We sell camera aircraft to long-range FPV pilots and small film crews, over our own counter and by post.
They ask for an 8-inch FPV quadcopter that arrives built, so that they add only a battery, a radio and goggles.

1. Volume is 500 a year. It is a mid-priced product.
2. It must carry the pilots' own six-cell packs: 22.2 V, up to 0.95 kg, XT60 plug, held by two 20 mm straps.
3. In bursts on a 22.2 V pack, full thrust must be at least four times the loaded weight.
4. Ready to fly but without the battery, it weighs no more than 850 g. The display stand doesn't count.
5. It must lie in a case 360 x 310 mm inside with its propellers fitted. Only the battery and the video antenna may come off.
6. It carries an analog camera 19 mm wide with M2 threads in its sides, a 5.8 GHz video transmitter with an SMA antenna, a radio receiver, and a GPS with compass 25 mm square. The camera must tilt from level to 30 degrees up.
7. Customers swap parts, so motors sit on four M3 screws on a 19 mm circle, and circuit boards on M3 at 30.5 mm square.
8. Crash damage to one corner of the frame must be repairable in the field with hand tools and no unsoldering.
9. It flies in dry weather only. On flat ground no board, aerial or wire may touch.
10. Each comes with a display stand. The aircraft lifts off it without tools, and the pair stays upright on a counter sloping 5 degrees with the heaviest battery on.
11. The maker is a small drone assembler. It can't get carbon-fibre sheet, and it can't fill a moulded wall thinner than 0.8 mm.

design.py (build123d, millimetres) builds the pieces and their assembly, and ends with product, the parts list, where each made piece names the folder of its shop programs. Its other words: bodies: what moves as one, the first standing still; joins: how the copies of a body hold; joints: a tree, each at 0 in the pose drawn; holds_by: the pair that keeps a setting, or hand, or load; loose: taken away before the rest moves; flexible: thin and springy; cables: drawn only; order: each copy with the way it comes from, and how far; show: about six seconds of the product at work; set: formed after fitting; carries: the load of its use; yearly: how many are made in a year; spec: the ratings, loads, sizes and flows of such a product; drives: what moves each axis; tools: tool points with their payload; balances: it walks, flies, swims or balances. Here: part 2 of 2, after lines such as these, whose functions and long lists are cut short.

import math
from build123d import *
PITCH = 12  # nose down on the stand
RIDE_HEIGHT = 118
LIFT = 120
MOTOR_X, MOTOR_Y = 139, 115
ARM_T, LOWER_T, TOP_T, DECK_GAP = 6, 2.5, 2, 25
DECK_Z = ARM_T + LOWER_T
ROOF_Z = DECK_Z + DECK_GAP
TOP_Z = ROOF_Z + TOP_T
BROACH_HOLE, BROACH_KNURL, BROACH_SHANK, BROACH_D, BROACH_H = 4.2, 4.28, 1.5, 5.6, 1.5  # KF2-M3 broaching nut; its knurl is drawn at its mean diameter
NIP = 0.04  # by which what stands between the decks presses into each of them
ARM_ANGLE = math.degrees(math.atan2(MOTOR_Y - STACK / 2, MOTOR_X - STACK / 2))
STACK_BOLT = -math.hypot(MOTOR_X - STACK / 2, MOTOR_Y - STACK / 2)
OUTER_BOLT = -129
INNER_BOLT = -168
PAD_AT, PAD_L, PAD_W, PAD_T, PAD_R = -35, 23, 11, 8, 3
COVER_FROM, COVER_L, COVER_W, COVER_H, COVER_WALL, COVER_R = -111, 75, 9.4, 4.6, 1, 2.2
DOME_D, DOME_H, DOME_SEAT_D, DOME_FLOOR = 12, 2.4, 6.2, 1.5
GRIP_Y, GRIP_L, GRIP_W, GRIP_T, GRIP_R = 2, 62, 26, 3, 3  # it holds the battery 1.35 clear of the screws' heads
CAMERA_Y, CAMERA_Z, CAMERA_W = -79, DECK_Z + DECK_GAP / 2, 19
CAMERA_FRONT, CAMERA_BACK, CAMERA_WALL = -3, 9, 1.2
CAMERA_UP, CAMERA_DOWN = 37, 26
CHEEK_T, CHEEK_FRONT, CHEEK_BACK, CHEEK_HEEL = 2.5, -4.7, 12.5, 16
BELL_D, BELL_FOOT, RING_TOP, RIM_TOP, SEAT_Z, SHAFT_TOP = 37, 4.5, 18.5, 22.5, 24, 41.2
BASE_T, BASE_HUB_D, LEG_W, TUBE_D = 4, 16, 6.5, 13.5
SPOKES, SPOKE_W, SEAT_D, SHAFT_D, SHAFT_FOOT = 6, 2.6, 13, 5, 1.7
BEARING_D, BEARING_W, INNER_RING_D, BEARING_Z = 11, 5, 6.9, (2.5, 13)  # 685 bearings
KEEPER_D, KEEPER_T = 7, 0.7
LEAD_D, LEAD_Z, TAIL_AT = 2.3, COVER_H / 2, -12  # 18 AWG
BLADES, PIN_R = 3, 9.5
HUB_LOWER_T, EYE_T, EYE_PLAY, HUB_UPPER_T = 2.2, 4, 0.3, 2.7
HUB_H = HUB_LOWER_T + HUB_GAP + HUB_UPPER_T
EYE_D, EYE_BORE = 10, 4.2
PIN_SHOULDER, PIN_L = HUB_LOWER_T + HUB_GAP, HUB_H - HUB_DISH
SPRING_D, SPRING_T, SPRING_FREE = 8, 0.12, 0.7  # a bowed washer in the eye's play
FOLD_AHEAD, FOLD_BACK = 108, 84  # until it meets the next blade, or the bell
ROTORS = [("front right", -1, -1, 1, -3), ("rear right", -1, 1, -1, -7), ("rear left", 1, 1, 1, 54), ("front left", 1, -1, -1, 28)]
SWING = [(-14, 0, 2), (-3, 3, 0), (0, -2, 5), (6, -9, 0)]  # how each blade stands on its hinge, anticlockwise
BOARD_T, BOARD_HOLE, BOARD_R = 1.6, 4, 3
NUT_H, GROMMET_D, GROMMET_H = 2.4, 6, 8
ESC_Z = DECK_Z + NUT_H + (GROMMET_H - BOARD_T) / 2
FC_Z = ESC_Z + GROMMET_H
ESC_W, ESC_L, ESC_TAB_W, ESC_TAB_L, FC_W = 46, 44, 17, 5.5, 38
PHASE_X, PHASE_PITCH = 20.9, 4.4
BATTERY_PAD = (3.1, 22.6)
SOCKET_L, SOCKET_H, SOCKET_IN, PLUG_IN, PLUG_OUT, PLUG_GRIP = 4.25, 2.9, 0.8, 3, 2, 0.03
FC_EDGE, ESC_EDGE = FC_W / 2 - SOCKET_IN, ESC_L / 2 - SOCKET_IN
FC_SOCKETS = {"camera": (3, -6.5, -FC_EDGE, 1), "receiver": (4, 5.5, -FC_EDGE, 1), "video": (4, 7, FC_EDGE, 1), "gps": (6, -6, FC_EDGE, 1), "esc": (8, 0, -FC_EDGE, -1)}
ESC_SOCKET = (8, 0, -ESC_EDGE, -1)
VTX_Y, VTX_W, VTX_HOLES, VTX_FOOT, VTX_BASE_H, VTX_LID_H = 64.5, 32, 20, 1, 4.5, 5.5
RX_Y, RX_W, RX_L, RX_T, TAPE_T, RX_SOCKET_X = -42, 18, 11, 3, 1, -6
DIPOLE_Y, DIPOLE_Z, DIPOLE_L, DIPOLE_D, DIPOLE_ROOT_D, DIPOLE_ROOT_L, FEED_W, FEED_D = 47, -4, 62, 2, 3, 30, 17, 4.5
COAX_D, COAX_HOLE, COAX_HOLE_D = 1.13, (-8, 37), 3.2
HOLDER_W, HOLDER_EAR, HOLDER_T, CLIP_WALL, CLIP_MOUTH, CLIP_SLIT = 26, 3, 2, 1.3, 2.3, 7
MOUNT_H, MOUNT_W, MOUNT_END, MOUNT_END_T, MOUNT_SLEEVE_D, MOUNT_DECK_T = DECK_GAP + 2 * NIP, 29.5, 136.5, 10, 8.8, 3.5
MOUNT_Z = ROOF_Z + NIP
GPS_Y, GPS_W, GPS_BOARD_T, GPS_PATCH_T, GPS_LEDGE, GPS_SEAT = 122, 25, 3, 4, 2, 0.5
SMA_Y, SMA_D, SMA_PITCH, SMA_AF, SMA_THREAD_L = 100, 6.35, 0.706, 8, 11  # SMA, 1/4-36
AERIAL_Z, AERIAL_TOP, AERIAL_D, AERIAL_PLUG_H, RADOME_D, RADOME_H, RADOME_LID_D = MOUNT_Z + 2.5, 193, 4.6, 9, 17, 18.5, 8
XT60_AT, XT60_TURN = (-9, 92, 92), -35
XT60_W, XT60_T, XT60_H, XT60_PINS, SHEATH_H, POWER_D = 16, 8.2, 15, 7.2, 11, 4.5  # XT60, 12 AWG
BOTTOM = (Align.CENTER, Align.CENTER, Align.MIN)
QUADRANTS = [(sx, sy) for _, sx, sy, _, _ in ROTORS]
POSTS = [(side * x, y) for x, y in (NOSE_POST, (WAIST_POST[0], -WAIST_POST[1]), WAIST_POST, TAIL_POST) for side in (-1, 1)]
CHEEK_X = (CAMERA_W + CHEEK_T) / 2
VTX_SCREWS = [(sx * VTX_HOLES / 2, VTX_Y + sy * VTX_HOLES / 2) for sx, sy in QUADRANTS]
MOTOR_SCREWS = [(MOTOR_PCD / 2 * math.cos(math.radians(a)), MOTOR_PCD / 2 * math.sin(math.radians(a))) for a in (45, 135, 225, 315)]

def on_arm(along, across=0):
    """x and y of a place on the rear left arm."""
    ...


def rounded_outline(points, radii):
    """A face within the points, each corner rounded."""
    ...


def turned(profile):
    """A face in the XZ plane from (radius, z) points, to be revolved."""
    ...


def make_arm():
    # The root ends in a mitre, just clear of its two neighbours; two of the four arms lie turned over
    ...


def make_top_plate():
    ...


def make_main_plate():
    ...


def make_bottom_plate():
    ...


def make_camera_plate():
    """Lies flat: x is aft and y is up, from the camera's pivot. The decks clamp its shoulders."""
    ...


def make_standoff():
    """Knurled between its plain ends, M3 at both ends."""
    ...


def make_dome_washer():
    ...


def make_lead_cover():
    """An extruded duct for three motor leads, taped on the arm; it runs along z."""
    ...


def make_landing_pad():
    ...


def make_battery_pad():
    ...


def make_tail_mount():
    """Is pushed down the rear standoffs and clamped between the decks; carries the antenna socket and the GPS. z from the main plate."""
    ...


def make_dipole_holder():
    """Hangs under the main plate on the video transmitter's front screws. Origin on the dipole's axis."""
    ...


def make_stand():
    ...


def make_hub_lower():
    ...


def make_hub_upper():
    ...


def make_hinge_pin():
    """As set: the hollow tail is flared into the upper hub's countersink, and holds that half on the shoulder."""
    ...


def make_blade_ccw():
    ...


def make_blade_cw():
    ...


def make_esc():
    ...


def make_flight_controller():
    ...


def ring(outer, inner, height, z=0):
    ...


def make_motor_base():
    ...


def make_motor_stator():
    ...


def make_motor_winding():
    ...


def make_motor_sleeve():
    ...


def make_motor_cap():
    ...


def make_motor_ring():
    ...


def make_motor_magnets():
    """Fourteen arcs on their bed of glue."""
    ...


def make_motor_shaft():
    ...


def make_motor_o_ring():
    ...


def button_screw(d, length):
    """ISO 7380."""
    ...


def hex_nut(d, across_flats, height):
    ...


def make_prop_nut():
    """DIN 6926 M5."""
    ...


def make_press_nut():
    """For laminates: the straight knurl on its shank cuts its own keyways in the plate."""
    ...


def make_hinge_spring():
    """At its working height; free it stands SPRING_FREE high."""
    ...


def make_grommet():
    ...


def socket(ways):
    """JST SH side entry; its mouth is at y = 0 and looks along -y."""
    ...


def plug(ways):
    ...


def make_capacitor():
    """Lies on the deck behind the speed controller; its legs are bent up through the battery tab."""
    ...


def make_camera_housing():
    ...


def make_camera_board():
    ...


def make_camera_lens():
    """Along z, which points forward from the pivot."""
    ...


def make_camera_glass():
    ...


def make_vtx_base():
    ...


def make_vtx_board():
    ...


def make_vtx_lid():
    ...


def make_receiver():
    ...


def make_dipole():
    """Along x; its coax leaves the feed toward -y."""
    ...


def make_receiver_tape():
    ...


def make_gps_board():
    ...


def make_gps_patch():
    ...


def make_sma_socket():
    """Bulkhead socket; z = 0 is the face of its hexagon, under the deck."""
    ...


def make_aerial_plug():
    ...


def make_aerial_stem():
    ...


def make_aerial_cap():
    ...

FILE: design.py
def xt60_section(width, thick):
    """Two corners are cut off, so that it plugs in one way only."""
    x, y, cut = width / 2, thick / 2, thick * 0.3
    return rounded_outline([(x, -y), (x, y), (cut - x, y), (-x, y - cut), (-x, cut - y), (cut - x, -y)], [0.5] * 6)


def xt60_tongue():
    """The pointed tongue by which the housing keys into its sheath."""
    with BuildPart() as tongue:
        with BuildSketch(Plane.XZ):
            Polygon((-1.6, 0), (0, -1.6), (1.6, 0), align=None)
        extrude(amount=(XT60_T + 1) / 2, both=True)
        Box(XT60_W, XT60_T - 1, XT60_H, mode=Mode.SUBTRACT)
    return tongue.part


def make_xt60_housing():
    with BuildPart() as housing:
        extrude(xt60_section(XT60_W, XT60_T), amount=XT60_H)
        extrude(xt60_section(XT60_W + 1.4, XT60_T + 1), amount=2)
        extrude(Pos(0, 0, XT60_H) * xt60_section(XT60_W - 1.8, XT60_T - 1.8), amount=-8, mode=Mode.SUBTRACT)
        with Locations(*[(0, side * (XT60_T / 2 - 0.9), XT60_H) for side in (-1, 1)]):  # guide ribs
            Box(0.9, 1.6, 8, align=(Align.CENTER, Align.CENTER, Align.MAX))
        add(xt60_tongue())
        with GridLocations(XT60_PINS, 1, 2, 1):
            Cylinder(1.75, XT60_H, align=BOTTOM, mode=Mode.SUBTRACT)
        with Locations((1, -XT60_T / 2, 4.3), (1, XT60_T / 2, 4.3)):  # finger grips
            Box(11, 0.6, 2.8, mode=Mode.SUBTRACT)
    return housing.part


def make_xt60_pin():
    with BuildPart() as pin:
        revolve(turned([(0, -3), (2.2, -3), (2.2, 0), (1.75, 0), (1.75, XT60_H - 1.5), (1.2, XT60_H - 0.8), (0, XT60_H - 0.8)]), Axis.Z)
    return pin.part


def make_xt60_sheath():
    with BuildPart() as sheath:
        loft([xt60_section(XT60_W + 1.4, XT60_T + 1), Pos(0, 0, -SHEATH_H) * xt60_section(XT60_W, XT60_T)])
        with GridLocations(XT60_PINS, 1, 2, 1):
            Cylinder(POWER_D / 2 + 0.4, SHEATH_H, align=(Align.CENTER, Align.CENTER, Align.MAX), mode=Mode.SUBTRACT)
        add(xt60_tongue(), mode=Mode.SUBTRACT)
        with Locations(*[(0, side * XT60_T / 2, z) for side in (-1, 1) for z in (-3.8, -6, -8.2)]):  # grip ribs
            Box(9, 1.4, 1.1)
    return sheath.part


# ---------------------------------------------------------------- places

POSE = Pos(0, 0, RIDE_HEIGHT) * Rot(PITCH, 0, 0)
OVER = Rot(180, 0, 0)
ARMS = [POSE * Pos(sx * MOTOR_X, sy * MOTOR_Y) * Rot(0, 0, sy * (ARM_ANGLE if sx > 0 else 180 - ARM_ANGLE)) for sx, sy in QUADRANTS]
MOTORS = [arm * Pos(0, 0, ARM_T) for arm in ARMS]
BELLS = [POSE * Pos(sx * MOTOR_X, sy * MOTOR_Y, ARM_T) * Rot(0, 0, angle) for _, sx, sy, _, angle in ROTORS]
HUBS = [bell * Pos(0, 0, SEAT_Z) for bell in BELLS]
PINS = [[hub * Rot(0, 0, 120 * k) * Pos(PIN_R, 0) * Rot(0, 0, swing) for k, swing in enumerate(swings)] for hub, swings in zip(HUBS, SWING)]
CAMERA = POSE * Pos(0, CAMERA_Y, CAMERA_Z)
XT60 = POSE * Pos(*XT60_AT) * Rot(0, 0, XT60_TURN)


def socket_place(board_z, ways, x, y, side):
    return POSE * Pos(x, y, board_z + BOARD_T * (side > 0)) * Rot(0, 0, 180 * (y > 0)) * Rot(0, 180 * (side < 0), 0)


SOCKETS = {name: (row[0], socket_place(FC_Z, *row)) for name, row in FC_SOCKETS.items()} | {"flight controller": (ESC_SOCKET[0], socket_place(ESC_Z, *ESC_SOCKET))}


def sockets_of(ways):
    return [place for n, place in SOCKETS.values() if n == ways]


if __name__ == "__main__":
    arm, cheek, standoff, dome_washer, cover, landing_pad = make_arm(), make_camera_plate(), make_standoff(), make_dome_washer(), make_lead_cover(), make_landing_pad()
    hub_lower, hub_upper, blade_ccw, blade_cw, hinge_pin, prop_nut = make_hub_lower(), make_hub_upper(), make_blade_ccw(), make_blade_cw(), make_hinge_pin(), make_prop_nut()
    base, stator, winding, sleeve, cap, flux_ring = make_motor_base(), make_motor_stator(), make_motor_winding(), make_motor_sleeve(), make_motor_cap(), make_motor_ring()
    magnets, shaft, o_ring, keeper = make_motor_magnets(), make_motor_shaft(), make_motor_o_ring(), ring(KEEPER_D, 3.1, KEEPER_T, SHAFT_FOOT - KEEPER_T)
    outer_ring, inner_ring = ring(BEARING_D, INNER_RING_D + 0.2, BEARING_W), ring(INNER_RING_D, SHAFT_D, BEARING_W)
    m3 = {length: button_screw(3, length) for length in (5, 8, 10, 14, 35)}
    m2 = {length: button_screw(2, length) for length in (5, 6, 8)}
    m3_nut, press_nut, grommet, xt60_pin = hex_nut(3, 5.5, NUT_H), make_press_nut(), make_grommet(), make_xt60_pin()
    sockets, plugs = ({ways: make(ways) for ways in (3, 4, 6, 8)} for make in (socket, plug))
    hinge_spring, eye = make_hinge_spring(), Pos(0, 0, HUB_LOWER_T + EYE_T / 2)
    vtx = POSE * Pos(0, VTX_Y, DECK_Z)
    gps = POSE * Pos(0, GPS_Y, MOUNT_Z + 0.5 - GPS_BOARD_T - GPS_PATCH_T)
    aerial, dipole = POSE * Pos(0, SMA_Y, AERIAL_Z), POSE * Pos(0, DIPOLE_Y, DIPOLE_Z)

    assembly = Compound(children=[
        Pos(0, 0, 0) * make_stand(),  # Stand-1
        POSE * Pos(0, 0, ARM_T) * make_main_plate(),  # Main plate-1
        POSE * Pos(0, 0, -LOWER_T) * make_bottom_plate(),  # Bottom plate-1
        POSE * Pos(0, 0, ROOF_Z) * make_top_plate(),  # Top plate-1
        *[place * (Pos(0, 0, 0) if sx == sy else Pos(0, 0, ARM_T) * OVER) * arm for place, (sx, sy) in zip(ARMS, QUADRANTS)],  # Arm
        *[CAMERA * Pos(side * CHEEK_X - CHEEK_T / 2, 0) * Plane.YZ.location * cheek for side in (-1, 1)],  # Camera plate
        *[POSE * Pos(x, y, DECK_Z) * standoff for x, y in POSTS],  # Standoff
        *[POSE * Pos(x, y, ARM_T) * OVER * m3[8] for x, y in POSTS],  # Deck screw
        *[POSE * Pos(x, y, TOP_Z) * m3[8] for x, y in POSTS],  # Deck screw
        *[place * Pos(OUTER_BOLT, 0, DECK_Z) * dome_washer for place in ARMS],  # Dome washer
        *[place * Pos(OUTER_BOLT, 0, DECK_Z + DOME_FLOOR) * m3[14] for place in ARMS],  # Arm screw
        *[place * Pos(INNER_BOLT, 0, -LOWER_T) * OVER * m3[14] for place in ARMS],  # Arm screw
        *[place * Pos(OUTER_BOLT, 0, -LOWER_T) * OVER * press_nut for place in ARMS],  # Press nut
        *[place * Pos(INNER_BOLT, 0, DECK_Z) * press_nut for place in ARMS],  # Press nut
        *[place * Pos(STACK_BOLT, 0, -LOWER_T) * OVER * m3[35] for place in ARMS],  # Stack screw
        *[place * Pos(STACK_BOLT, 0, DECK_Z) * m3_nut for place in ARMS],  # Stack nut
        *[place * Pos(STACK_BOLT, 0, DECK_Z + NUT_H + k * GROMMET_H) * grommet for k in (0, 1) for place in ARMS],  # Grommet
        *[place * Pos(STACK_BOLT, 0, DECK_Z + NUT_H + 2 * GROMMET_H) * m3_nut for place in ARMS],  # Nylon nut
        *[place * Pos(COVER_FROM, 0) * Plane.YZ.location * cover for place in MOTORS],  # Lead cover
        *[place * Pos(PAD_AT, 0, -PAD_T) * landing_pad for place in ARMS],  # Landing pad
        POSE * Pos(0, GRIP_Y, TOP_Z) * make_battery_pad(),  # Battery pad-1
        *[place * base for place in MOTORS],  # Motor base
        *[place * stator for place in MOTORS],  # Motor stator
        *[place * winding for place in MOTORS],  # Motor winding
        *[place * sleeve for place in MOTORS],  # Motor lead sleeve
        *[place * Pos(0, 0, z) * outer_ring for z in BEARING_Z for place in MOTORS],  # Motor bearing outer ring
        *[place * Pos(0, 0, z) * inner_ring for z in BEARING_Z for place in BELLS],  # Motor bearing inner ring
        *[place * cap for place in BELLS],  # Motor bell cap
        *[place * flux_ring for place in BELLS],  # Motor flux ring
        *[place * magnets for place in BELLS],  # Motor magnets
        *[place * shaft for place in BELLS],  # Motor shaft
        *[place * o_ring for place in BELLS],  # Motor O-ring
        *[place * keeper for place in BELLS],  # Motor shaft washer
        *[place * Pos(0, 0, SHAFT_FOOT - KEEPER_T) * OVER * m3[5] for place in BELLS],  # Motor shaft screw
        *[place * Pos(x, y) * OVER * m3[10] for place in ARMS for x, y in MOTOR_SCREWS],  # Mounting screw
        *[place * hub_lower for place in HUBS],  # Lower hub
        *[place * Pos(0, 0, PIN_SHOULDER) * hub_upper for place in HUBS],  # Upper hub
        *[place * hinge_pin for pins in PINS for place in pins],  # Hinge pin
        *[place * Pos(0, 0, HUB_LOWER_T + EYE_T) * hinge_spring for pins in PINS for place in pins],  # Hinge spring washer
        *[place * eye * blade_ccw for pins, rotor in zip(PINS, ROTORS) if rotor[3] > 0 for place in pins],  # Blade CCW
        *[place * eye * blade_cw for pins, rotor in zip(PINS, ROTORS) if rotor[3] < 0 for place in pins],  # Blade CW
        *[place * Pos(0, 0, HUB_H) * prop_nut for place in HUBS],  # Propeller nut
        POSE * Pos(0, 0, ESC_Z) * make_esc(),  # Speed controller-1
        POSE * Pos(0, 0, FC_Z) * make_flight_controller(),  # Flight controller-1
        POSE * Pos(0, 0, DECK_Z) * make_capacitor(),  # Capacitor-1
        *[place * sockets[3] for place in sockets_of(3)],  # Socket 3 way
        *[place * sockets[4] for place in sockets_of(4)],  # Socket 4 way
        *[place * sockets[6] for place in sockets_of(6)],  # Socket 6 way
        *[place * sockets[8] for place in sockets_of(8)],  # Socket 8 way
        *[place * plugs[3] for place in sockets_of(3)],  # Plug 3 way
        *[place * plugs[4] for place in sockets_of(4)],  # Plug 4 way
        *[place * plugs[6] for place in sockets_of(6)],  # Plug 6 way
        *[place * plugs[8] for place in sockets_of(8)],  # Plug 8 way
        CAMERA * make_camera_housing(),  # Camera housing-1
        CAMERA * make_camera_board(),  # Camera sensor board-1
        CAMERA * Rot(90, 0, 0) * make_camera_lens(),  # Camera lens-1
        CAMERA * Rot(90, 0, 0) * make_camera_glass(),  # Camera glass-1
        *[CAMERA * Rot(0, side * 90, 0) * Pos(0, 0, CAMERA_W / 2 + CHEEK_T) * m2[5] for side in (-1, 1)],  # Camera screw
        vtx * make_vtx_base(),  # Video transmitter base-1
        vtx * make_vtx_board(),  # Video transmitter board-1
        vtx * make_vtx_lid(),  # Video transmitter heat sink-1
        *[POSE * Pos(x, y, ARM_T) * OVER * m2[6] for x, y in VTX_SCREWS if y > VTX_Y],  # Transmitter screw
        *[POSE * Pos(x, y, ARM_T - HOLDER_T) * OVER * m2[8] for x, y in VTX_SCREWS if y < VTX_Y],  # Holder screw
        dipole * make_dipole_holder(),  # Dipole holder-1
        dipole * make_dipole(),  # Receiver dipole-1
        POSE * Pos(0, RX_Y, DECK_Z) * make_receiver_tape(),  # Receiver tape-1
        POSE * Pos(0, RX_Y, DECK_Z + TAPE_T) * make_receiver(),  # Receiver-1
        POSE * Pos(0, 0, DECK_Z - NIP) * make_tail_mount(),  # Tail mount-1
        gps * make_gps_board(),  # GPS board-1
        gps * make_gps_patch(),  # GPS patch-1
        POSE * Pos(0, SMA_Y, MOUNT_Z - MOUNT_DECK_T) * make_sma_socket(),  # SMA socket-1
        POSE * Pos(0, SMA_Y, MOUNT_Z) * hex_nut(SMA_D, SMA_AF, 2),  # SMA nut-1
        aerial * make_aerial_plug(),  # Antenna plug-1
        aerial * make_aerial_stem(),  # Antenna stem-1
        aerial * make_aerial_cap(),  # Antenna cap-1
        XT60 * make_xt60_housing(),  # XT60 housing-1
        *[XT60 * Pos(side * XT60_PINS / 2, 0) * xt60_pin for side in (-1, 1)],  # XT60 pin
        XT60 * make_xt60_sheath(),  # XT60 sheath-1
    ])


# ---------------------------------------------------------------- product

def at(place, *point):
    return [round(v, 3) for v in (place * Pos(*point)).position]


def way(place, *direction):
    return [round(v, 5) for v in (place * Pos(*direction)).position - place.position]


def copies(name, *numbers):
    return [f"{name}-{n}" for n in numbers]


UP, DOWN, AFT, AHEAD, LEFT, RIGHT = (way(POSE, *d) for d in ((0, 0, 1), (0, 0, -1), (0, 1, 0), (0, -1, 0), (1, 0, 0), (-1, 0, 0)))
FOUR, EIGHT = range(1, 5), range(1, 9)
BLADE_COPIES = [copies("Blade CCW" if hand > 0 else "Blade CW", *range(3 * (k // 2) + 1, 3 * (k // 2) + 4)) for k, (_, _, _, hand, _) in enumerate(ROTORS)]
SOCKET_COPIES = {name: f"{ways} way-{sockets_of(ways).index(place) + 1}" for name, (ways, place) in SOCKETS.items()}
CAMERA_COPIES = ["Camera housing-1", "Camera sensor board-1", "Camera lens-1", "Camera glass-1"]
VTX_COPIES = ["Video transmitter base-1", "Video transmitter board-1", "Video transmitter heat sink-1"]
AERIAL_COPIES = ["Antenna plug-1", "Antenna stem-1", "Antenna cap-1"]
XT60_COPIES = ["XT60 housing-1", "XT60 pin-1", "XT60 pin-2", "XT60 sheath-1"]


def fixed_part(n):
    return [f"Motor {part}-{n}" for part in ("base", "stator", "winding", "lead sleeve")] + copies("Motor bearing outer ring", n, n + 4)


def turning_part(n):
    return [f"Motor {part}-{n}" for part in ("bell cap", "flux ring", "magnets", "shaft", "O-ring", "shaft washer", "shaft screw")] + copies("Motor bearing inner ring", n, n + 4)


def hinge_pins(n):
    return copies("Hinge pin", *range(3 * n - 2, 3 * n + 1))


def hinge_springs(n):
    return copies("Hinge spring washer", *range(3 * n - 2, 3 * n + 1))


def thread(male, d, pitch, start, end):
    return {"male": male, "d": d, "pitch": pitch, "from": list(start), "to": list(end)}


def unit(name, material, finish, grams, *threads):
    return {"bought": name, "material": material, "finish": finish, "grams": grams} | ({"threads": list(threads)} if threads else {})


def cable(d, colour, *stations):
    """stations: a point and a direction in the aircraft's frame, and the body if it isn't the frame."""
    return {"d": d, "finish": f"{colour} plastic", "through": [[s[2] if len(s) > 2 else "frame", at(POSE, *s[0]), way(POSE, *Vector(*s[1]).normalized())] for s in stations]}


def motor_leads():
    """From the winding through sleeve and cover, over the arm bolt, round the corner post and on to the side pads."""
    inward = (-math.cos(math.radians(ARM_ANGLE)), -math.sin(math.radians(ARM_ANGLE)), 0)
    low, high = ARM_T + LEAD_Z, ESC_Z + BOARD_T + 2.6
    for sx, sy in QUADRANTS:
        for k in range(3):
            across, pad_y = (k - 1) * LEAD_D, (2.5 - k) * PHASE_PITCH
            path = [((*on_arm(TAIL_AT - 0.8, across), low), inward), ((*on_arm(COVER_FROM + COVER_L, across), low), inward), ((*on_arm(COVER_FROM, across), low), inward),
                    ((*on_arm(OUTER_BOLT + 3, across + 3), low + 5.5), (-0.85, -0.35, 0.4)), ((22 - 0.4 * k, 27.6 + LEAD_D * k, high), (-1, -0.25, 0)),
                    ((10.3 - LEAD_D * k, 17.4, high), (0, -1, 0)), ((PHASE_X - 0.6, pad_y, high - 0.2), (1, 0, -0.1))]
            yield cable(LEAD_D, "black", *[((sx * p[0], sy * p[1], p[2]), (sx * d[0], sy * d[1], d[2])) for p, d in path])


def battery_leads():
    for side, colour in ((-1, "black"), (1, "#f03a14")):
        pin = Vector(*XT60_AT) + Vector(side * XT60_PINS / 2, 0, 0).rotate(Axis.Z, XT60_TURN)
        x = side * (POWER_D / 2 + 0.1)
        yield cable(POWER_D, colour, ((side * BATTERY_PAD[0], BATTERY_PAD[1], ESC_Z + BOARD_T + POWER_D / 2), (0, 1, 0.45)), ((x, 42, 22.6), (0, 1, 0.05)), ((x, 72, 24), (0, 1, 0.08)),
                    ((x, 87.5, 39), (0, 0.1, 1)), ((pin.X, pin.Y, pin.Z - SHEATH_H - 6), (0, 0, 1)), ((pin.X, pin.Y, pin.Z - 3), (0, 0, 1)))


def dipole_lead():
    """From the receiver along the deck, under the speed controller, past the capacitor and down through the main plate."""
    x, y, deck = *COAX_HOLE, DECK_Z + COAX_D
    return cable(COAX_D, "black", ((RX_SOCKET_X, RX_Y + 1.3, DECK_Z + TAPE_T + RX_T + 1.2), (0, 1, 0)), ((RX_SOCKET_X - 1, RX_Y + 8, DECK_Z + 4.5), (0, 1, -0.3)), ((RX_SOCKET_X, -ESC_L / 2, deck), (0.4, 1, 0)),
                 ((0, -10, deck), (0, 1, 0)), ((0, 10, deck), (0, 1, 0)), ((x, y - 11, deck + 1.2), (0, 1, 0.2)), ((x, y - 4, DECK_Z + 3.2), (0, 1, 0)), ((x, y, DECK_Z - 1.2), (0, 0, -1)),
                 ((x + 3, y + 0.5, 0), (0.7, 0.2, -0.7)), ((0, DIPOLE_Y - FEED_D / 2 - 1, DIPOLE_Z), (0, 1, 0)))


def harness(name, colours, *stations):
    """Wires of 0.8 from the plug of that name, pin 1 first. A station: middle, direction, step from wire to wire, and perhaps a body."""
    ways, x, y, side = FC_SOCKETS[name]
    out = math.copysign(1, y)
    start = ((x, y + out * PLUG_OUT, FC_Z + BOARD_T * (side > 0) + side * 1.5), (0, out, 0), (1, 0, 0))
    for k, colour in enumerate(colours if y * side < 0 else colours[::-1]):
        yield cable(0.8, colour, *[(tuple(Vector(*s[0]) + Vector(*s[2]) * (k - (ways - 1) / 2)), s[1], *s[3:]) for s in (start, *stations)])


MOTOR = "brushless outrunner motor 3110, 900 KV, 6S, 50 A, shaft 5"
CAMERA_UNIT = "analog FPV micro camera 19 mm with brass M2 inserts, 5 V 0.6 W"
VTX_UNIT = "5.8 GHz video transmitter 2.5 W, 9 V 0.8 A"
GPS_UNIT = "GPS module with compass 25 x 25, 5 V 50 mA"
AERIAL_UNIT = "5.8 GHz circularly polarised antenna 160 mm, SMA"
XT60_UNIT = "XT60H battery plug, male, 60 A, with sheath"
LAMINATE = {"material": "phenolic laminate", "finish": "#26272a plastic"}
NYLON = {"material": "PA6-GF30", "finish": "#1c1c1e plastic"}
ESC_PLUG_Y, VTX_SOCKET_Z = -ESC_EDGE - PLUG_OUT, DECK_Z + VTX_FOOT + VTX_BASE_H + 1.5

product = {
    "name": "8-inch FPV quadcopter",
    "yearly": 500,
    "balances": True,
    "pieces": {
        "Stand": {"folder": "stand", "material": "PLA", "finish": "#333335 plastic"},
        "Main plate": {"folder": "main_plate", **LAMINATE},
        "Bottom plate": {"folder": "bottom_plate", **LAMINATE},
        "Top plate": {"folder": "top_plate", **LAMINATE},
        "Arm": {"folder": "arm", "material": "aluminium 7075-T6", "finish": "black anodised"},
        "Camera plate": {"folder": "camera_plate", **LAMINATE},
        "Standoff": {"folder": "standoff", "material": "aluminium 6061-T6", "finish": "black anodised"},
        "Dome washer": {"folder": "dome_washer", "material": "aluminium 6061-T6", "finish": "aluminium"},
        "Lead cover": {"folder": "lead_cover", "material": "PVC", "finish": "black plastic"},
        "Landing pad": {"folder": "landing_pad", "material": "foam", "finish": "black foam"},
        "Battery pad": {"folder": "battery_pad", "material": "rubber", "finish": "dark grey rubber"},
        "Tail mount": {"folder": "tail_mount", "material": "PETG", "finish": "#bfe6ee plastic"},
        "Dipole holder": {"folder": "dipole_holder", "material": "PETG", "finish": "black plastic"},
        "Hinge pin": {"folder": "hinge_pin", "material": "cold-heading steel C10C", "finish": "zinc steel", "set": True},
        "Lower hub": {"folder": "hub_lower", **NYLON},
        "Upper hub": {"folder": "hub_upper", **NYLON},
        "Blade CCW": {"folder": "blade_ccw", **NYLON},
        "Blade CW": {"folder": "blade_cw", **NYLON},
        "Speed controller": {"folder": "esc", "material": "FR4", "finish": "black plastic"},
        "Flight controller": {"folder": "flight_controller", "material": "FR4", "finish": "black plastic"},
        "Deck screw": {"bought": "ISO7380 M3x8", "finish": "stainless steel"},
        "Arm screw": {"bought": "ISO7380 M3x14", "finish": "stainless steel"},
        "Stack screw": {"bought": "ISO7380 M3x35", "finish": "blackened steel"},
        "Mounting screw": {"bought": "ISO7380 M3x10", "finish": "blackened steel"},
        "Camera screw": unit("button head screw M2x5 with nylon locking patch", "steel", "blackened steel", 0.2, thread(True, 2, 0.4, (0, 0, 0), (0, 0, -5))),
        "Transmitter screw": unit("button head screw M2x6 with nylon locking patch", "steel", "blackened steel", 0.2, thread(True, 2, 0.4, (0, 0, 0), (0, 0, -6))),
        "Holder screw": unit("button head screw M2x8 with nylon locking patch", "steel", "blackened steel", 0.25, thread(True, 2, 0.4, (0, 0, 0), (0, 0, -8))),
        "Press nut": unit("broaching nut KF2-M3 for laminates, knurled shank 4.7 x 1.5, for a 4.2 hole", "steel", "zinc steel", 0.3, thread(False, 3, 0.5, (0, 0, -BROACH_SHANK), (0, 0, BROACH_H))),
        "Stack nut": {"bought": "ISO4032 M3", "finish": "blackened steel"},
        "Nylon nut": unit("nylon hexagon nut M3", "PA6", "black plastic", 0.06, thread(False, 3, 0.5, (0, 0, 0), (0, 0, NUT_H))),
        "Grommet": unit("silicone damping grommet M3 x 8 for a 4 mm hole", "silicone", "black rubber", 0.15),
        "Hinge spring washer": unit(f"wave spring washer, single bow, {EYE_BORE} x {SPRING_D} x {SPRING_T}, free height {SPRING_FREE}, 4 N at {EYE_PLAY}", "stainless spring steel 301", "stainless steel", 0.035) | {"flexible": True},
        "Propeller nut": unit("flanged nylon-insert lock nut M5, DIN 6926", "steel", "chrome", 2.2, thread(False, 5, 0.8, (0, 0, 0), (0, 0, 7.1))),

        "Motor base": unit(MOTOR, "aluminium 7075", "black anodised", 6, *[thread(False, 3, 0.5, (x, y, 0), (x, y, BASE_T)) for x, y in MOTOR_SCREWS]),
        "Motor stator": unit(MOTOR, "silicon steel, 0.2 laminations", "#39452f paint", 20),
        "Motor winding": unit(MOTOR, "copper", "copper", 14),
        "Motor lead sleeve": unit(MOTOR, "polyolefin", "black plastic", 0.3),
        "Motor bearing outer ring": unit(MOTOR, "bearing steel", "steel", 1.2),
        "Motor bearing inner ring": unit(MOTOR, "bearing steel", "steel", 0.6),
        "Motor bell cap": unit(MOTOR, "aluminium 7075", "black anodised", 5.5),
        "Motor flux ring": unit(MOTOR, "steel", "black paint", 12),
        "Motor magnets": unit(MOTOR, "neodymium", "nickel", 11),
        "Motor shaft": unit(MOTOR, "steel", "steel", 5.5, thread(True, 5, 0.8, (0, 0, SEAT_Z + 4), (0, 0, SHAFT_TOP)), thread(False, 3, 0.5, (0, 0, SHAFT_FOOT), (0, 0, SHAFT_FOOT + 6))),
        "Motor O-ring": unit(MOTOR, "rubber NBR", "black rubber", 0.02),
        "Motor shaft washer": unit(MOTOR, "brass", "brass", 0.2),
        "Motor shaft screw": unit(MOTOR, "steel", "blackened steel", 0.5, thread(True, 3, 0.5, (0, 0, 0), (0, 0, -5))),
        "Capacitor": unit("electrolytic capacitor 1000 uF 35 V, low ESR, 10 x 20", "aluminium", "black plastic", 3),
        **{f"Socket {n} way": unit(f"JST SH socket SM0{n}B-SRSS, {n} way", "PA6", "ivory plastic", 0.2) for n in (3, 4, 6, 8)},
        **{f"Plug {n} way": unit(f"JST SH plug SHR-0{n}V, {n} way", "PA6", "white plastic", 0.1) for n in (3, 4, 6, 8)},
        "Camera housing": unit(CAMERA_UNIT, "ABS", "black plastic", 3, *[thread(False, 2, 0.4, (side * CAMERA_W / 2, 0, 0), (side * (CAMERA_W / 2 - 3.2), 0, 0)) for side in (-1, 1)]),
        "Camera sensor board": unit(CAMERA_UNIT, "FR4", "green plastic", 1.5),
        "Camera lens": unit(CAMERA_UNIT, "aluminium", "black anodised", 3.5),
        "Camera glass": unit(CAMERA_UNIT, "glass", "clear", 0.06),
        "Video transmitter base": unit(VTX_UNIT, "aluminium", "black anodised", 8, *[thread(False, 2, 0.4, (x, y - VTX_Y, 0), (x, y - VTX_Y, 4.2)) for x, y in VTX_SCREWS]),
        "Video transmitter board": unit(VTX_UNIT, "FR4", "green plastic", 5),
        "Video transmitter heat sink": unit(VTX_UNIT, "aluminium", "black anodised", 8),
        "Receiver": unit("2.4 GHz radio receiver with U.FL socket, sleeved, 5 V 0.1 A", "FR4", "black plastic", 1.2),
        "Receiver dipole": unit("2.4 GHz T dipole antenna on 120 mm of 1.13 coax, U.FL", "TPE", "black plastic", 1.3),
        "Receiver tape": unit("double-sided foam tape 1 mm", "foam", "dark grey foam", 0.1),
        "GPS board": unit(GPS_UNIT, "FR4", "black plastic", 3.5),
        "GPS patch": unit(GPS_UNIT, "ceramic", "#e6dcd8 plastic", 9),
        "SMA socket": unit("SMA bulkhead socket on RG178 pigtail", "brass", "gold", 3, thread(True, SMA_D, SMA_PITCH, (0, 0, 0), (0, 0, SMA_THREAD_L))),
        "SMA nut": unit("SMA panel nut 1/4-36", "brass", "gold", 0.4, thread(False, SMA_D, SMA_PITCH, (0, 0, 0), (0, 0, 2))),
        "Antenna plug": unit(AERIAL_UNIT, "brass", "gold", 2.5, thread(False, SMA_D, SMA_PITCH, (0, 0, 0), (0, 0, 5))),
        "Antenna stem": unit(AERIAL_UNIT, "sleeved semi-rigid coax", "black plastic", 6.5),
        "Antenna cap": unit(AERIAL_UNIT, "PC", "black plastic", 3),
        "XT60 housing": unit(XT60_UNIT, "PA6", "#f5c21b plastic", 1.6),
        "XT60 pin": unit(XT60_UNIT, "brass", "gold", 1.1),
        "XT60 sheath": unit(XT60_UNIT, "PA6", "#4c4d50 plastic", 0.9),
    },
    "bodies": {
        "stand": ["Stand-1"],
        "frame": [
            "Main plate-1", "Bottom plate-1", "Top plate-1", "Battery pad-1", "Speed controller-1", "Flight controller-1", "Capacitor-1", "Receiver-1", "Receiver tape-1",
            "Tail mount-1", "GPS board-1", "GPS patch-1", "SMA socket-1", "SMA nut-1", "Dipole holder-1", "Receiver dipole-1", *VTX_COPIES, *AERIAL_COPIES, *XT60_COPIES,
            *[f"{name}-{n}" for name in ("Camera plate", "Transmitter screw", "Holder screw") for n in (1, 2)],
            *[f"{name}-{n}" for name in ("Arm", "Dome washer", "Stack screw", "Stack nut", "Nylon nut", "Lead cover", "Landing pad") for n in FOUR],
            *[f"{name}-{n}" for name in ("Standoff", "Arm screw", "Press nut", "Grommet") for n in EIGHT],
            *[f"{name}-{n}" for name in ("Deck screw", "Mounting screw") for n in range(1, 17)],
            *[f"{kind} {copy}" for kind in ("Socket", "Plug") for copy in SOCKET_COPIES.values()],
            *[copy for n in FOUR for copy in fixed_part(n)]],
        "camera": CAMERA_COPIES + copies("Camera screw", 1, 2),
        **{f"{rotor[0]} rotor": turning_part(n) + hinge_pins(n) + hinge_springs(n) + [f"Lower hub-{n}", f"Upper hub-{n}", f"Propeller nut-{n}"] for n, rotor in enumerate(ROTORS, 1)},
        **{f"{rotor[0]} blade {k}": [copy] for rotor, blades in zip(ROTORS, BLADE_COPIES) for k, copy in enumerate(blades, 1)},
    },
    "joins": [
        *[[f"Press nut-{n}", "Bottom plate-1" if n < 5 else "Main plate-1", "press"] for n in EIGHT],
        *[[pin, f"Upper hub-{n}", "stake"] for n in FOUR for pin in hinge_pins(n)],
        *[["Tail mount-1", post, "press"] for post in copies("Standoff", 7, 8)],
        ["Receiver dipole-1", "Dipole holder-1", "snap"],
        *[[f"Grommet-{n}", "Speed controller-1" if n < 5 else "Flight controller-1", "snap"] for n in EIGHT],
        *[[f"Socket {copy}", "Speed controller-1" if name == "flight controller" else "Flight controller-1", "solder"] for name, copy in SOCKET_COPIES.items()],
        *[[f"Plug {copy}", f"Socket {copy}", "press"] for copy in SOCKET_COPIES.values()],
        *[[f"Mounting screw-{4 * n - k}", f"Motor base-{n}", "glue"] for n in FOUR for k in range(4)],
        *[[f"Motor shaft screw-{n}", f"Motor shaft-{n}", "glue"] for n in FOUR],
        *[[f"Arm screw-{n}", f"Press nut-{n}", "glue"] for n in EIGHT],
        *[[f"Deck screw-{n + 8 * k}", f"Standoff-{n}", "glue"] for n in EIGHT for k in (0, 1)],
        *[[f"Stack nut-{n}", f"Stack screw-{n}", "glue"] for n in FOUR],
        *[[f"{name}-{n}", f"Arm-{n}", "glue"] for name in ("Lead cover", "Landing pad") for n in FOUR],
        ["Battery pad-1", "Top plate-1", "glue"], ["Receiver tape-1", "Main plate-1", "glue"], ["Receiver-1", "Receiver tape-1", "glue"],
        ["Capacitor-1", "Speed controller-1", "solder"], ["Capacitor-1", "Main plate-1", "glue"],  # a bead of silicone spares its legs
        ["GPS board-1", "Tail mount-1", "glue"],
    ],
    "joints": [
        # The aircraft only lies on the stand and flies freely
        {"name": "take-off", "type": "slide", "on": "stand", "moves": "frame", "at": at(POSE, 0, 0, 0), "axis": [0, 0, 1], "range": [0, LIFT], "loose": True},
        {"name": "camera tilt", "type": "hinge", "on": "frame", "moves": "camera", "at": at(CAMERA, 0, 0, 0), "axis": RIGHT, "range": [-CAMERA_DOWN, CAMERA_UP], "holds_by": ["Camera housing-1", "Camera plate-1"]},
        *[{"name": f"{rotor[0]} rotor", "type": "hinge", "on": "frame", "moves": f"{rotor[0]} rotor", "at": at(bell, 0, 0, BEARING_Z[1]), "axis": UP} for rotor, bell in zip(ROTORS, BELLS)],
        # The spin holds the blades out. At rest a spring washer presses each eye on the lower hub, and holds it with 5 N mm, six times the moment of its weight
        *[{"name": f"{rotor[0]} blade {k + 1}", "type": "hinge", "on": f"{rotor[0]} rotor", "moves": f"{rotor[0]} blade {k + 1}", "at": at(PINS[n][k], 0, 0, HUB_H / 2), "axis": UP if rotor[3] > 0 else DOWN,
           "range": [-FOLD_BACK - rotor[3] * SWING[n][k], FOLD_AHEAD - rotor[3] * SWING[n][k]], "holds_by": [BLADE_COPIES[n][k], f"Lower hub-{n + 1}"]} for n, rotor in enumerate(ROTORS) for k in range(BLADES)],
    ],
    # Direct drive, 0.0106 N m/A: 24 A steady, 50 A peak; 20,000 rpm unloaded at 22.2 V.
    # A rotor hovers the loaded aircraft at 7,300 rpm with 4 N and 0.07 N m; flat out it gives 23 N at 17,000 rpm, and 30 N with 0.48 N m on a full pack.
    "drives": [{"joint": f"{rotor[0]} rotor", "by": [f"Motor stator-{n}", f"Motor magnets-{n}"], "rated": 0.25, "peak": 0.53, "speed": 120000} for n, rotor in enumerate(ROTORS, 1)],
    "tools": [{"on": "Top plate-1", "at": at(POSE, 0, 0, TOP_Z + 20), "payload_kg": 0.95}],  # the flight battery, sold apart; its two 20 mm straps loop under the top plate and are left off
    "carries": [{"on": ["Battery pad-1"], "newtons": 9.3}],
    # Rails
    #   Battery, 6S, 22.2 V (25.2 full), 13 A hovering, 75 A at the drives' rated torque, 180 A for 3 s at most, then held to 40 A for a minute by the flight controller: XT60, two 12 AWG leads, speed controller with shunts, a 33 V surge clamp and 1000 uF.
    #   9 V 1 A: converter on the flight controller, for the video transmitter.
    #   5 V 1 A: converter on the flight controller, for camera, receiver, GPS and text overlay. 3.3 V 0.3 A: regulator, for processor and sensors.
    # Loads and inputs
    #   Each motor: its own three-phase bridge of 40 V, 100 A, 1.2 milliohm transistors on the speed controller, three 18 AWG leads; it brakes electrically and its position is sensed by back-EMF.
    #   Flight controller: 8 wires from the speed controller (battery, two grounds, four throttle signals, current).
    #   Camera: 3 wires. Receiver: 4, and coax to its dipole. Video transmitter: 4, and coax to the antenna. GPS and compass: 6.
    #   There is no fuse or stop button: the radio's disarm switch stops the motors, and pulling the XT60 isolates the aircraft.
    "cables": [
        *motor_leads(),
        *battery_leads(),
        dipole_lead(),
        *harness("esc", ("black", "red", "white", "white", "white", "white", "yellow", "black"), ((0, ESC_PLUG_Y - 4.3, (ESC_Z + FC_Z) / 2 - 1.5), (0, 0, -1), (1, 0, 0)), ((0, ESC_PLUG_Y, ESC_Z - 1.5), (0, 1, 0), (1, 0, 0))),
        *harness("camera", ("red", "black", "yellow"), ((-8, -37, 25), (-0.2, -1, -0.1), (1, 0, 0)), ((-13, -48, 21), (0, -1, -0.2), (0.7, 0, 0.7)), ((-4, -58, 24), (0.6, -1, 0), (0.9, 0.4, 0)), ((0, CAMERA_Y + CAMERA_BACK, CAMERA_Z + 3), (0, -1, 0), (1, 0, 0), "camera")),
        *harness("receiver", ("red", "black", "blue", "yellow"), ((6.5, -32, 27), (0.1, -1, 0), (1, 0, 0)), ((7, -43, 23), (0, -1, -0.9), (1, 0, 0)), ((4, RX_Y - 2, DECK_Z + TAPE_T + RX_T), (0, 0, -1), (1, 0, 0))),
        *harness("video", ("red", "black", "yellow", "green"), ((8.5, 31, 25), (0.1, 1, -0.2), (1, 0, 0)), ((8.8, 41, 18), (0, 1, -0.7), (1, 0, 0)), ((9, VTX_Y - VTX_W / 2, VTX_SOCKET_Z), (0, 1, 0), (1, 0, 0))),
        *harness("gps", ("red", "black", "yellow", "white", "green", "#20b0b0"), ((-7.5, 36, 27.5), (-0.15, 1, 0), (0.8, 0, 0.4)), ((-11, 58, 25), (0, 1, -0.15), (0.5, 0, 0.7)), ((-6.4, 78, 22.4), (0.15, 1, -0.1), (0, 0, 0.8)),
                 ((-5.8, 92, 20.5), (0, 1, -0.1), (0, 0, 0.8)), ((-4, 105, 20), (0.25, 1, 0.1), (0.6, 0, 0.5)), ((0, GPS_Y - 3 - SOCKET_L / 2, MOUNT_Z - 9.8), (0, 1, 0), (1, 0, 0))),
        cable(1.8, "#b5835a", ((0, VTX_Y + VTX_W / 2, VTX_SOCKET_Z), (0, 1, 0)), ((0, SMA_Y - 9, VTX_SOCKET_Z), (0, 1, 0)), ((0, SMA_Y, MOUNT_Z - MOUNT_DECK_T - 6), (0, 0, 1))),
    ],
    # The leads have no steps: the motors' are threaded through their covers and, with the XT60's, soldered before the flight controller goes on
    "order": [
        {"group": "lower plate", "steps": [{"put": ["Bottom plate-1"]}, {"put": copies("Press nut", *FOUR), "from": DOWN, "travel": 10}]},
        {"group": "speed controller", "steps": [
            {"put": ["Speed controller-1"]},
            {"put": [f"Socket {SOCKET_COPIES['flight controller']}", "Capacitor-1"], "from": DOWN, "travel": 15},
            {"put": [f"Plug {SOCKET_COPIES['flight controller']}"], "from": AHEAD, "travel": 10},
            {"put": copies("Grommet", *FOUR), "from": UP, "travel": 12}]},
        {"group": "flight controller", "steps": [
            {"put": ["Flight controller-1"]},
            {"put": [f"Socket {SOCKET_COPIES[name]}" for name in ("camera", "receiver", "video", "gps")], "from": UP, "travel": 10},
            {"put": [f"Socket {SOCKET_COPIES['esc']}"], "from": DOWN, "travel": 10},
            {"put": copies("Grommet", 5, 6, 7, 8), "from": UP, "travel": 12}]},
        {"group": "camera", "steps": [
            {"put": CAMERA_COPIES},
            {"put": ["Camera plate-1"], "from": RIGHT, "travel": 10}, {"put": ["Camera screw-1"], "from": RIGHT, "travel": 10},
            {"put": ["Camera plate-2"], "from": LEFT, "travel": 10}, {"put": ["Camera screw-2"], "from": LEFT, "travel": 10}]},
        {"group": "tail", "steps": [
            {"put": ["Tail mount-1"]},
            {"put": ["SMA socket-1"], "from": DOWN, "travel": 35}, {"put": ["SMA nut-1"], "from": UP, "travel": 15},
            {"put": ["GPS board-1", "GPS patch-1"], "from": UP, "travel": 15}]},
        *[{"group": f"propeller {n}", "steps": [
            {"put": [f"Lower hub-{n}"]}, {"put": hinge_pins(n), "from": DOWN, "travel": 15},
            {"put": BLADE_COPIES[n - 1], "from": UP, "travel": 15}, {"put": hinge_springs(n), "from": UP, "travel": 10}, {"put": [f"Upper hub-{n}"], "from": UP, "travel": 10}]} for n in FOUR],
        {"group": "aircraft", "steps": [
            {"put": ["Main plate-1"]},
            {"put": copies("Press nut", 5, 6, 7, 8), "from": UP, "travel": 10},
            {"put": copies("Standoff", *EIGHT), "from": UP, "travel": 10},
            {"put": copies("Deck screw", *EIGHT), "from": DOWN, "travel": 15},
            *[{"put": [f"Arm-{n}"], "from": DOWN, "travel": 15} for n in FOUR],
            {"put": ["@lower plate"], "from": DOWN, "travel": 15},
            {"put": copies("Arm screw", 5, 6, 7, 8), "from": DOWN, "travel": 20},
            {"put": copies("Dome washer", *FOUR), "from": UP, "travel": 10},
            {"put": copies("Arm screw", *FOUR), "from": UP, "travel": 20},
            {"put": copies("Stack screw", *FOUR), "from": DOWN, "travel": 40},
            {"put": copies("Stack nut", *FOUR), "from": UP, "travel": 30},
            *[{"put": fixed_part(n) + turning_part(n), "from": UP, "travel": 20} for n in FOUR],
            {"put": copies("Mounting screw", *range(1, 17)), "from": DOWN, "travel": 15},
            {"put": copies("Lead cover", *FOUR), "from": UP, "travel": 15},
            {"put": copies("Landing pad", *FOUR), "from": DOWN, "travel": 15},
            {"put": VTX_COPIES, "from": UP, "travel": 30},
            {"put": copies("Transmitter screw", 1, 2), "from": DOWN, "travel": 15},
            {"put": ["Dipole holder-1"], "from": DOWN, "travel": 15}, {"put": copies("Holder screw", 1, 2), "from": DOWN, "travel": 20},
            {"put": ["Receiver dipole-1"], "from": DOWN, "travel": 10},
            {"put": ["Receiver tape-1"], "from": UP, "travel": 30}, {"put": ["Receiver-1"], "from": UP, "travel": 30},
            {"put": ["@speed controller"], "from": UP, "travel": 30},
            {"put": ["@flight controller"], "from": UP, "travel": 25},
            {"put": copies("Nylon nut", *FOUR), "from": UP, "travel": 15},
            {"put": [f"Plug {SOCKET_COPIES[name]}" for name in ("camera", "receiver", "esc")], "from": AHEAD, "travel": 8},
            {"put": [f"Plug {SOCKET_COPIES[name]}" for name in ("video", "gps")], "from": AFT, "travel": 8},
            {"put": ["@camera"], "from": UP, "travel": 35},
            {"put": ["@tail"], "from": UP, "travel": 30},
            {"put": XT60_COPIES, "from": UP, "travel": 20},
            {"put": ["Top plate-1"], "from": UP, "travel": 15},
            {"put": copies("Deck screw", *range(9, 17)), "from": UP, "travel": 15},
            {"put": ["Battery pad-1"], "from": UP, "travel": 10},
            {"put": AERIAL_COPIES, "from": UP, "travel": 15},
            *[{"put": [f"@propeller {n}"], "from": UP, "travel": 25} for n in FOUR],
            {"put": copies("Propeller nut", *FOUR), "from": UP, "travel": 15}]},
        {"put": ["Stand-1"]},
        {"put": ["@aircraft"], "from": [0, 0, 1], "travel": 40},
    ],
    "show": [
        {"move": {"camera tilt": 25, **{f"{rotor[0]} blade 1": -50 for rotor in ROTORS}}, "seconds": 0.8},
        {"move": {**{f"{rotor[0]} blade 1": 0 for rotor in ROTORS}}, "seconds": 0.6},
        {"move": {f"{rotor[0]} rotor": rotor[3] * 720 for rotor in ROTORS}, "seconds": 1, "steady": True},
        {"move": {"take-off": LIFT, **{f"{rotor[0]} rotor": rotor[3] * 2880 for rotor in ROTORS}}, "seconds": 2, "steady": True},
        {"move": {"take-off": 0, **{f"{rotor[0]} rotor": rotor[3] * 4680 for rotor in ROTORS}}, "seconds": 2, "steady": True},
    ],
    "spec": {"grams": 790, "volts": 22.2, "mates": [["Arm-1", "PCD 19"], ["Main plate-1", "holes 30.5"]],
             "loads": [{"on": "Motor base-1", "newtons": 30, "way": UP, "at": at(MOTORS[0], 0, 0, BASE_T)}]},  # full thrust; the four arms are alike
}
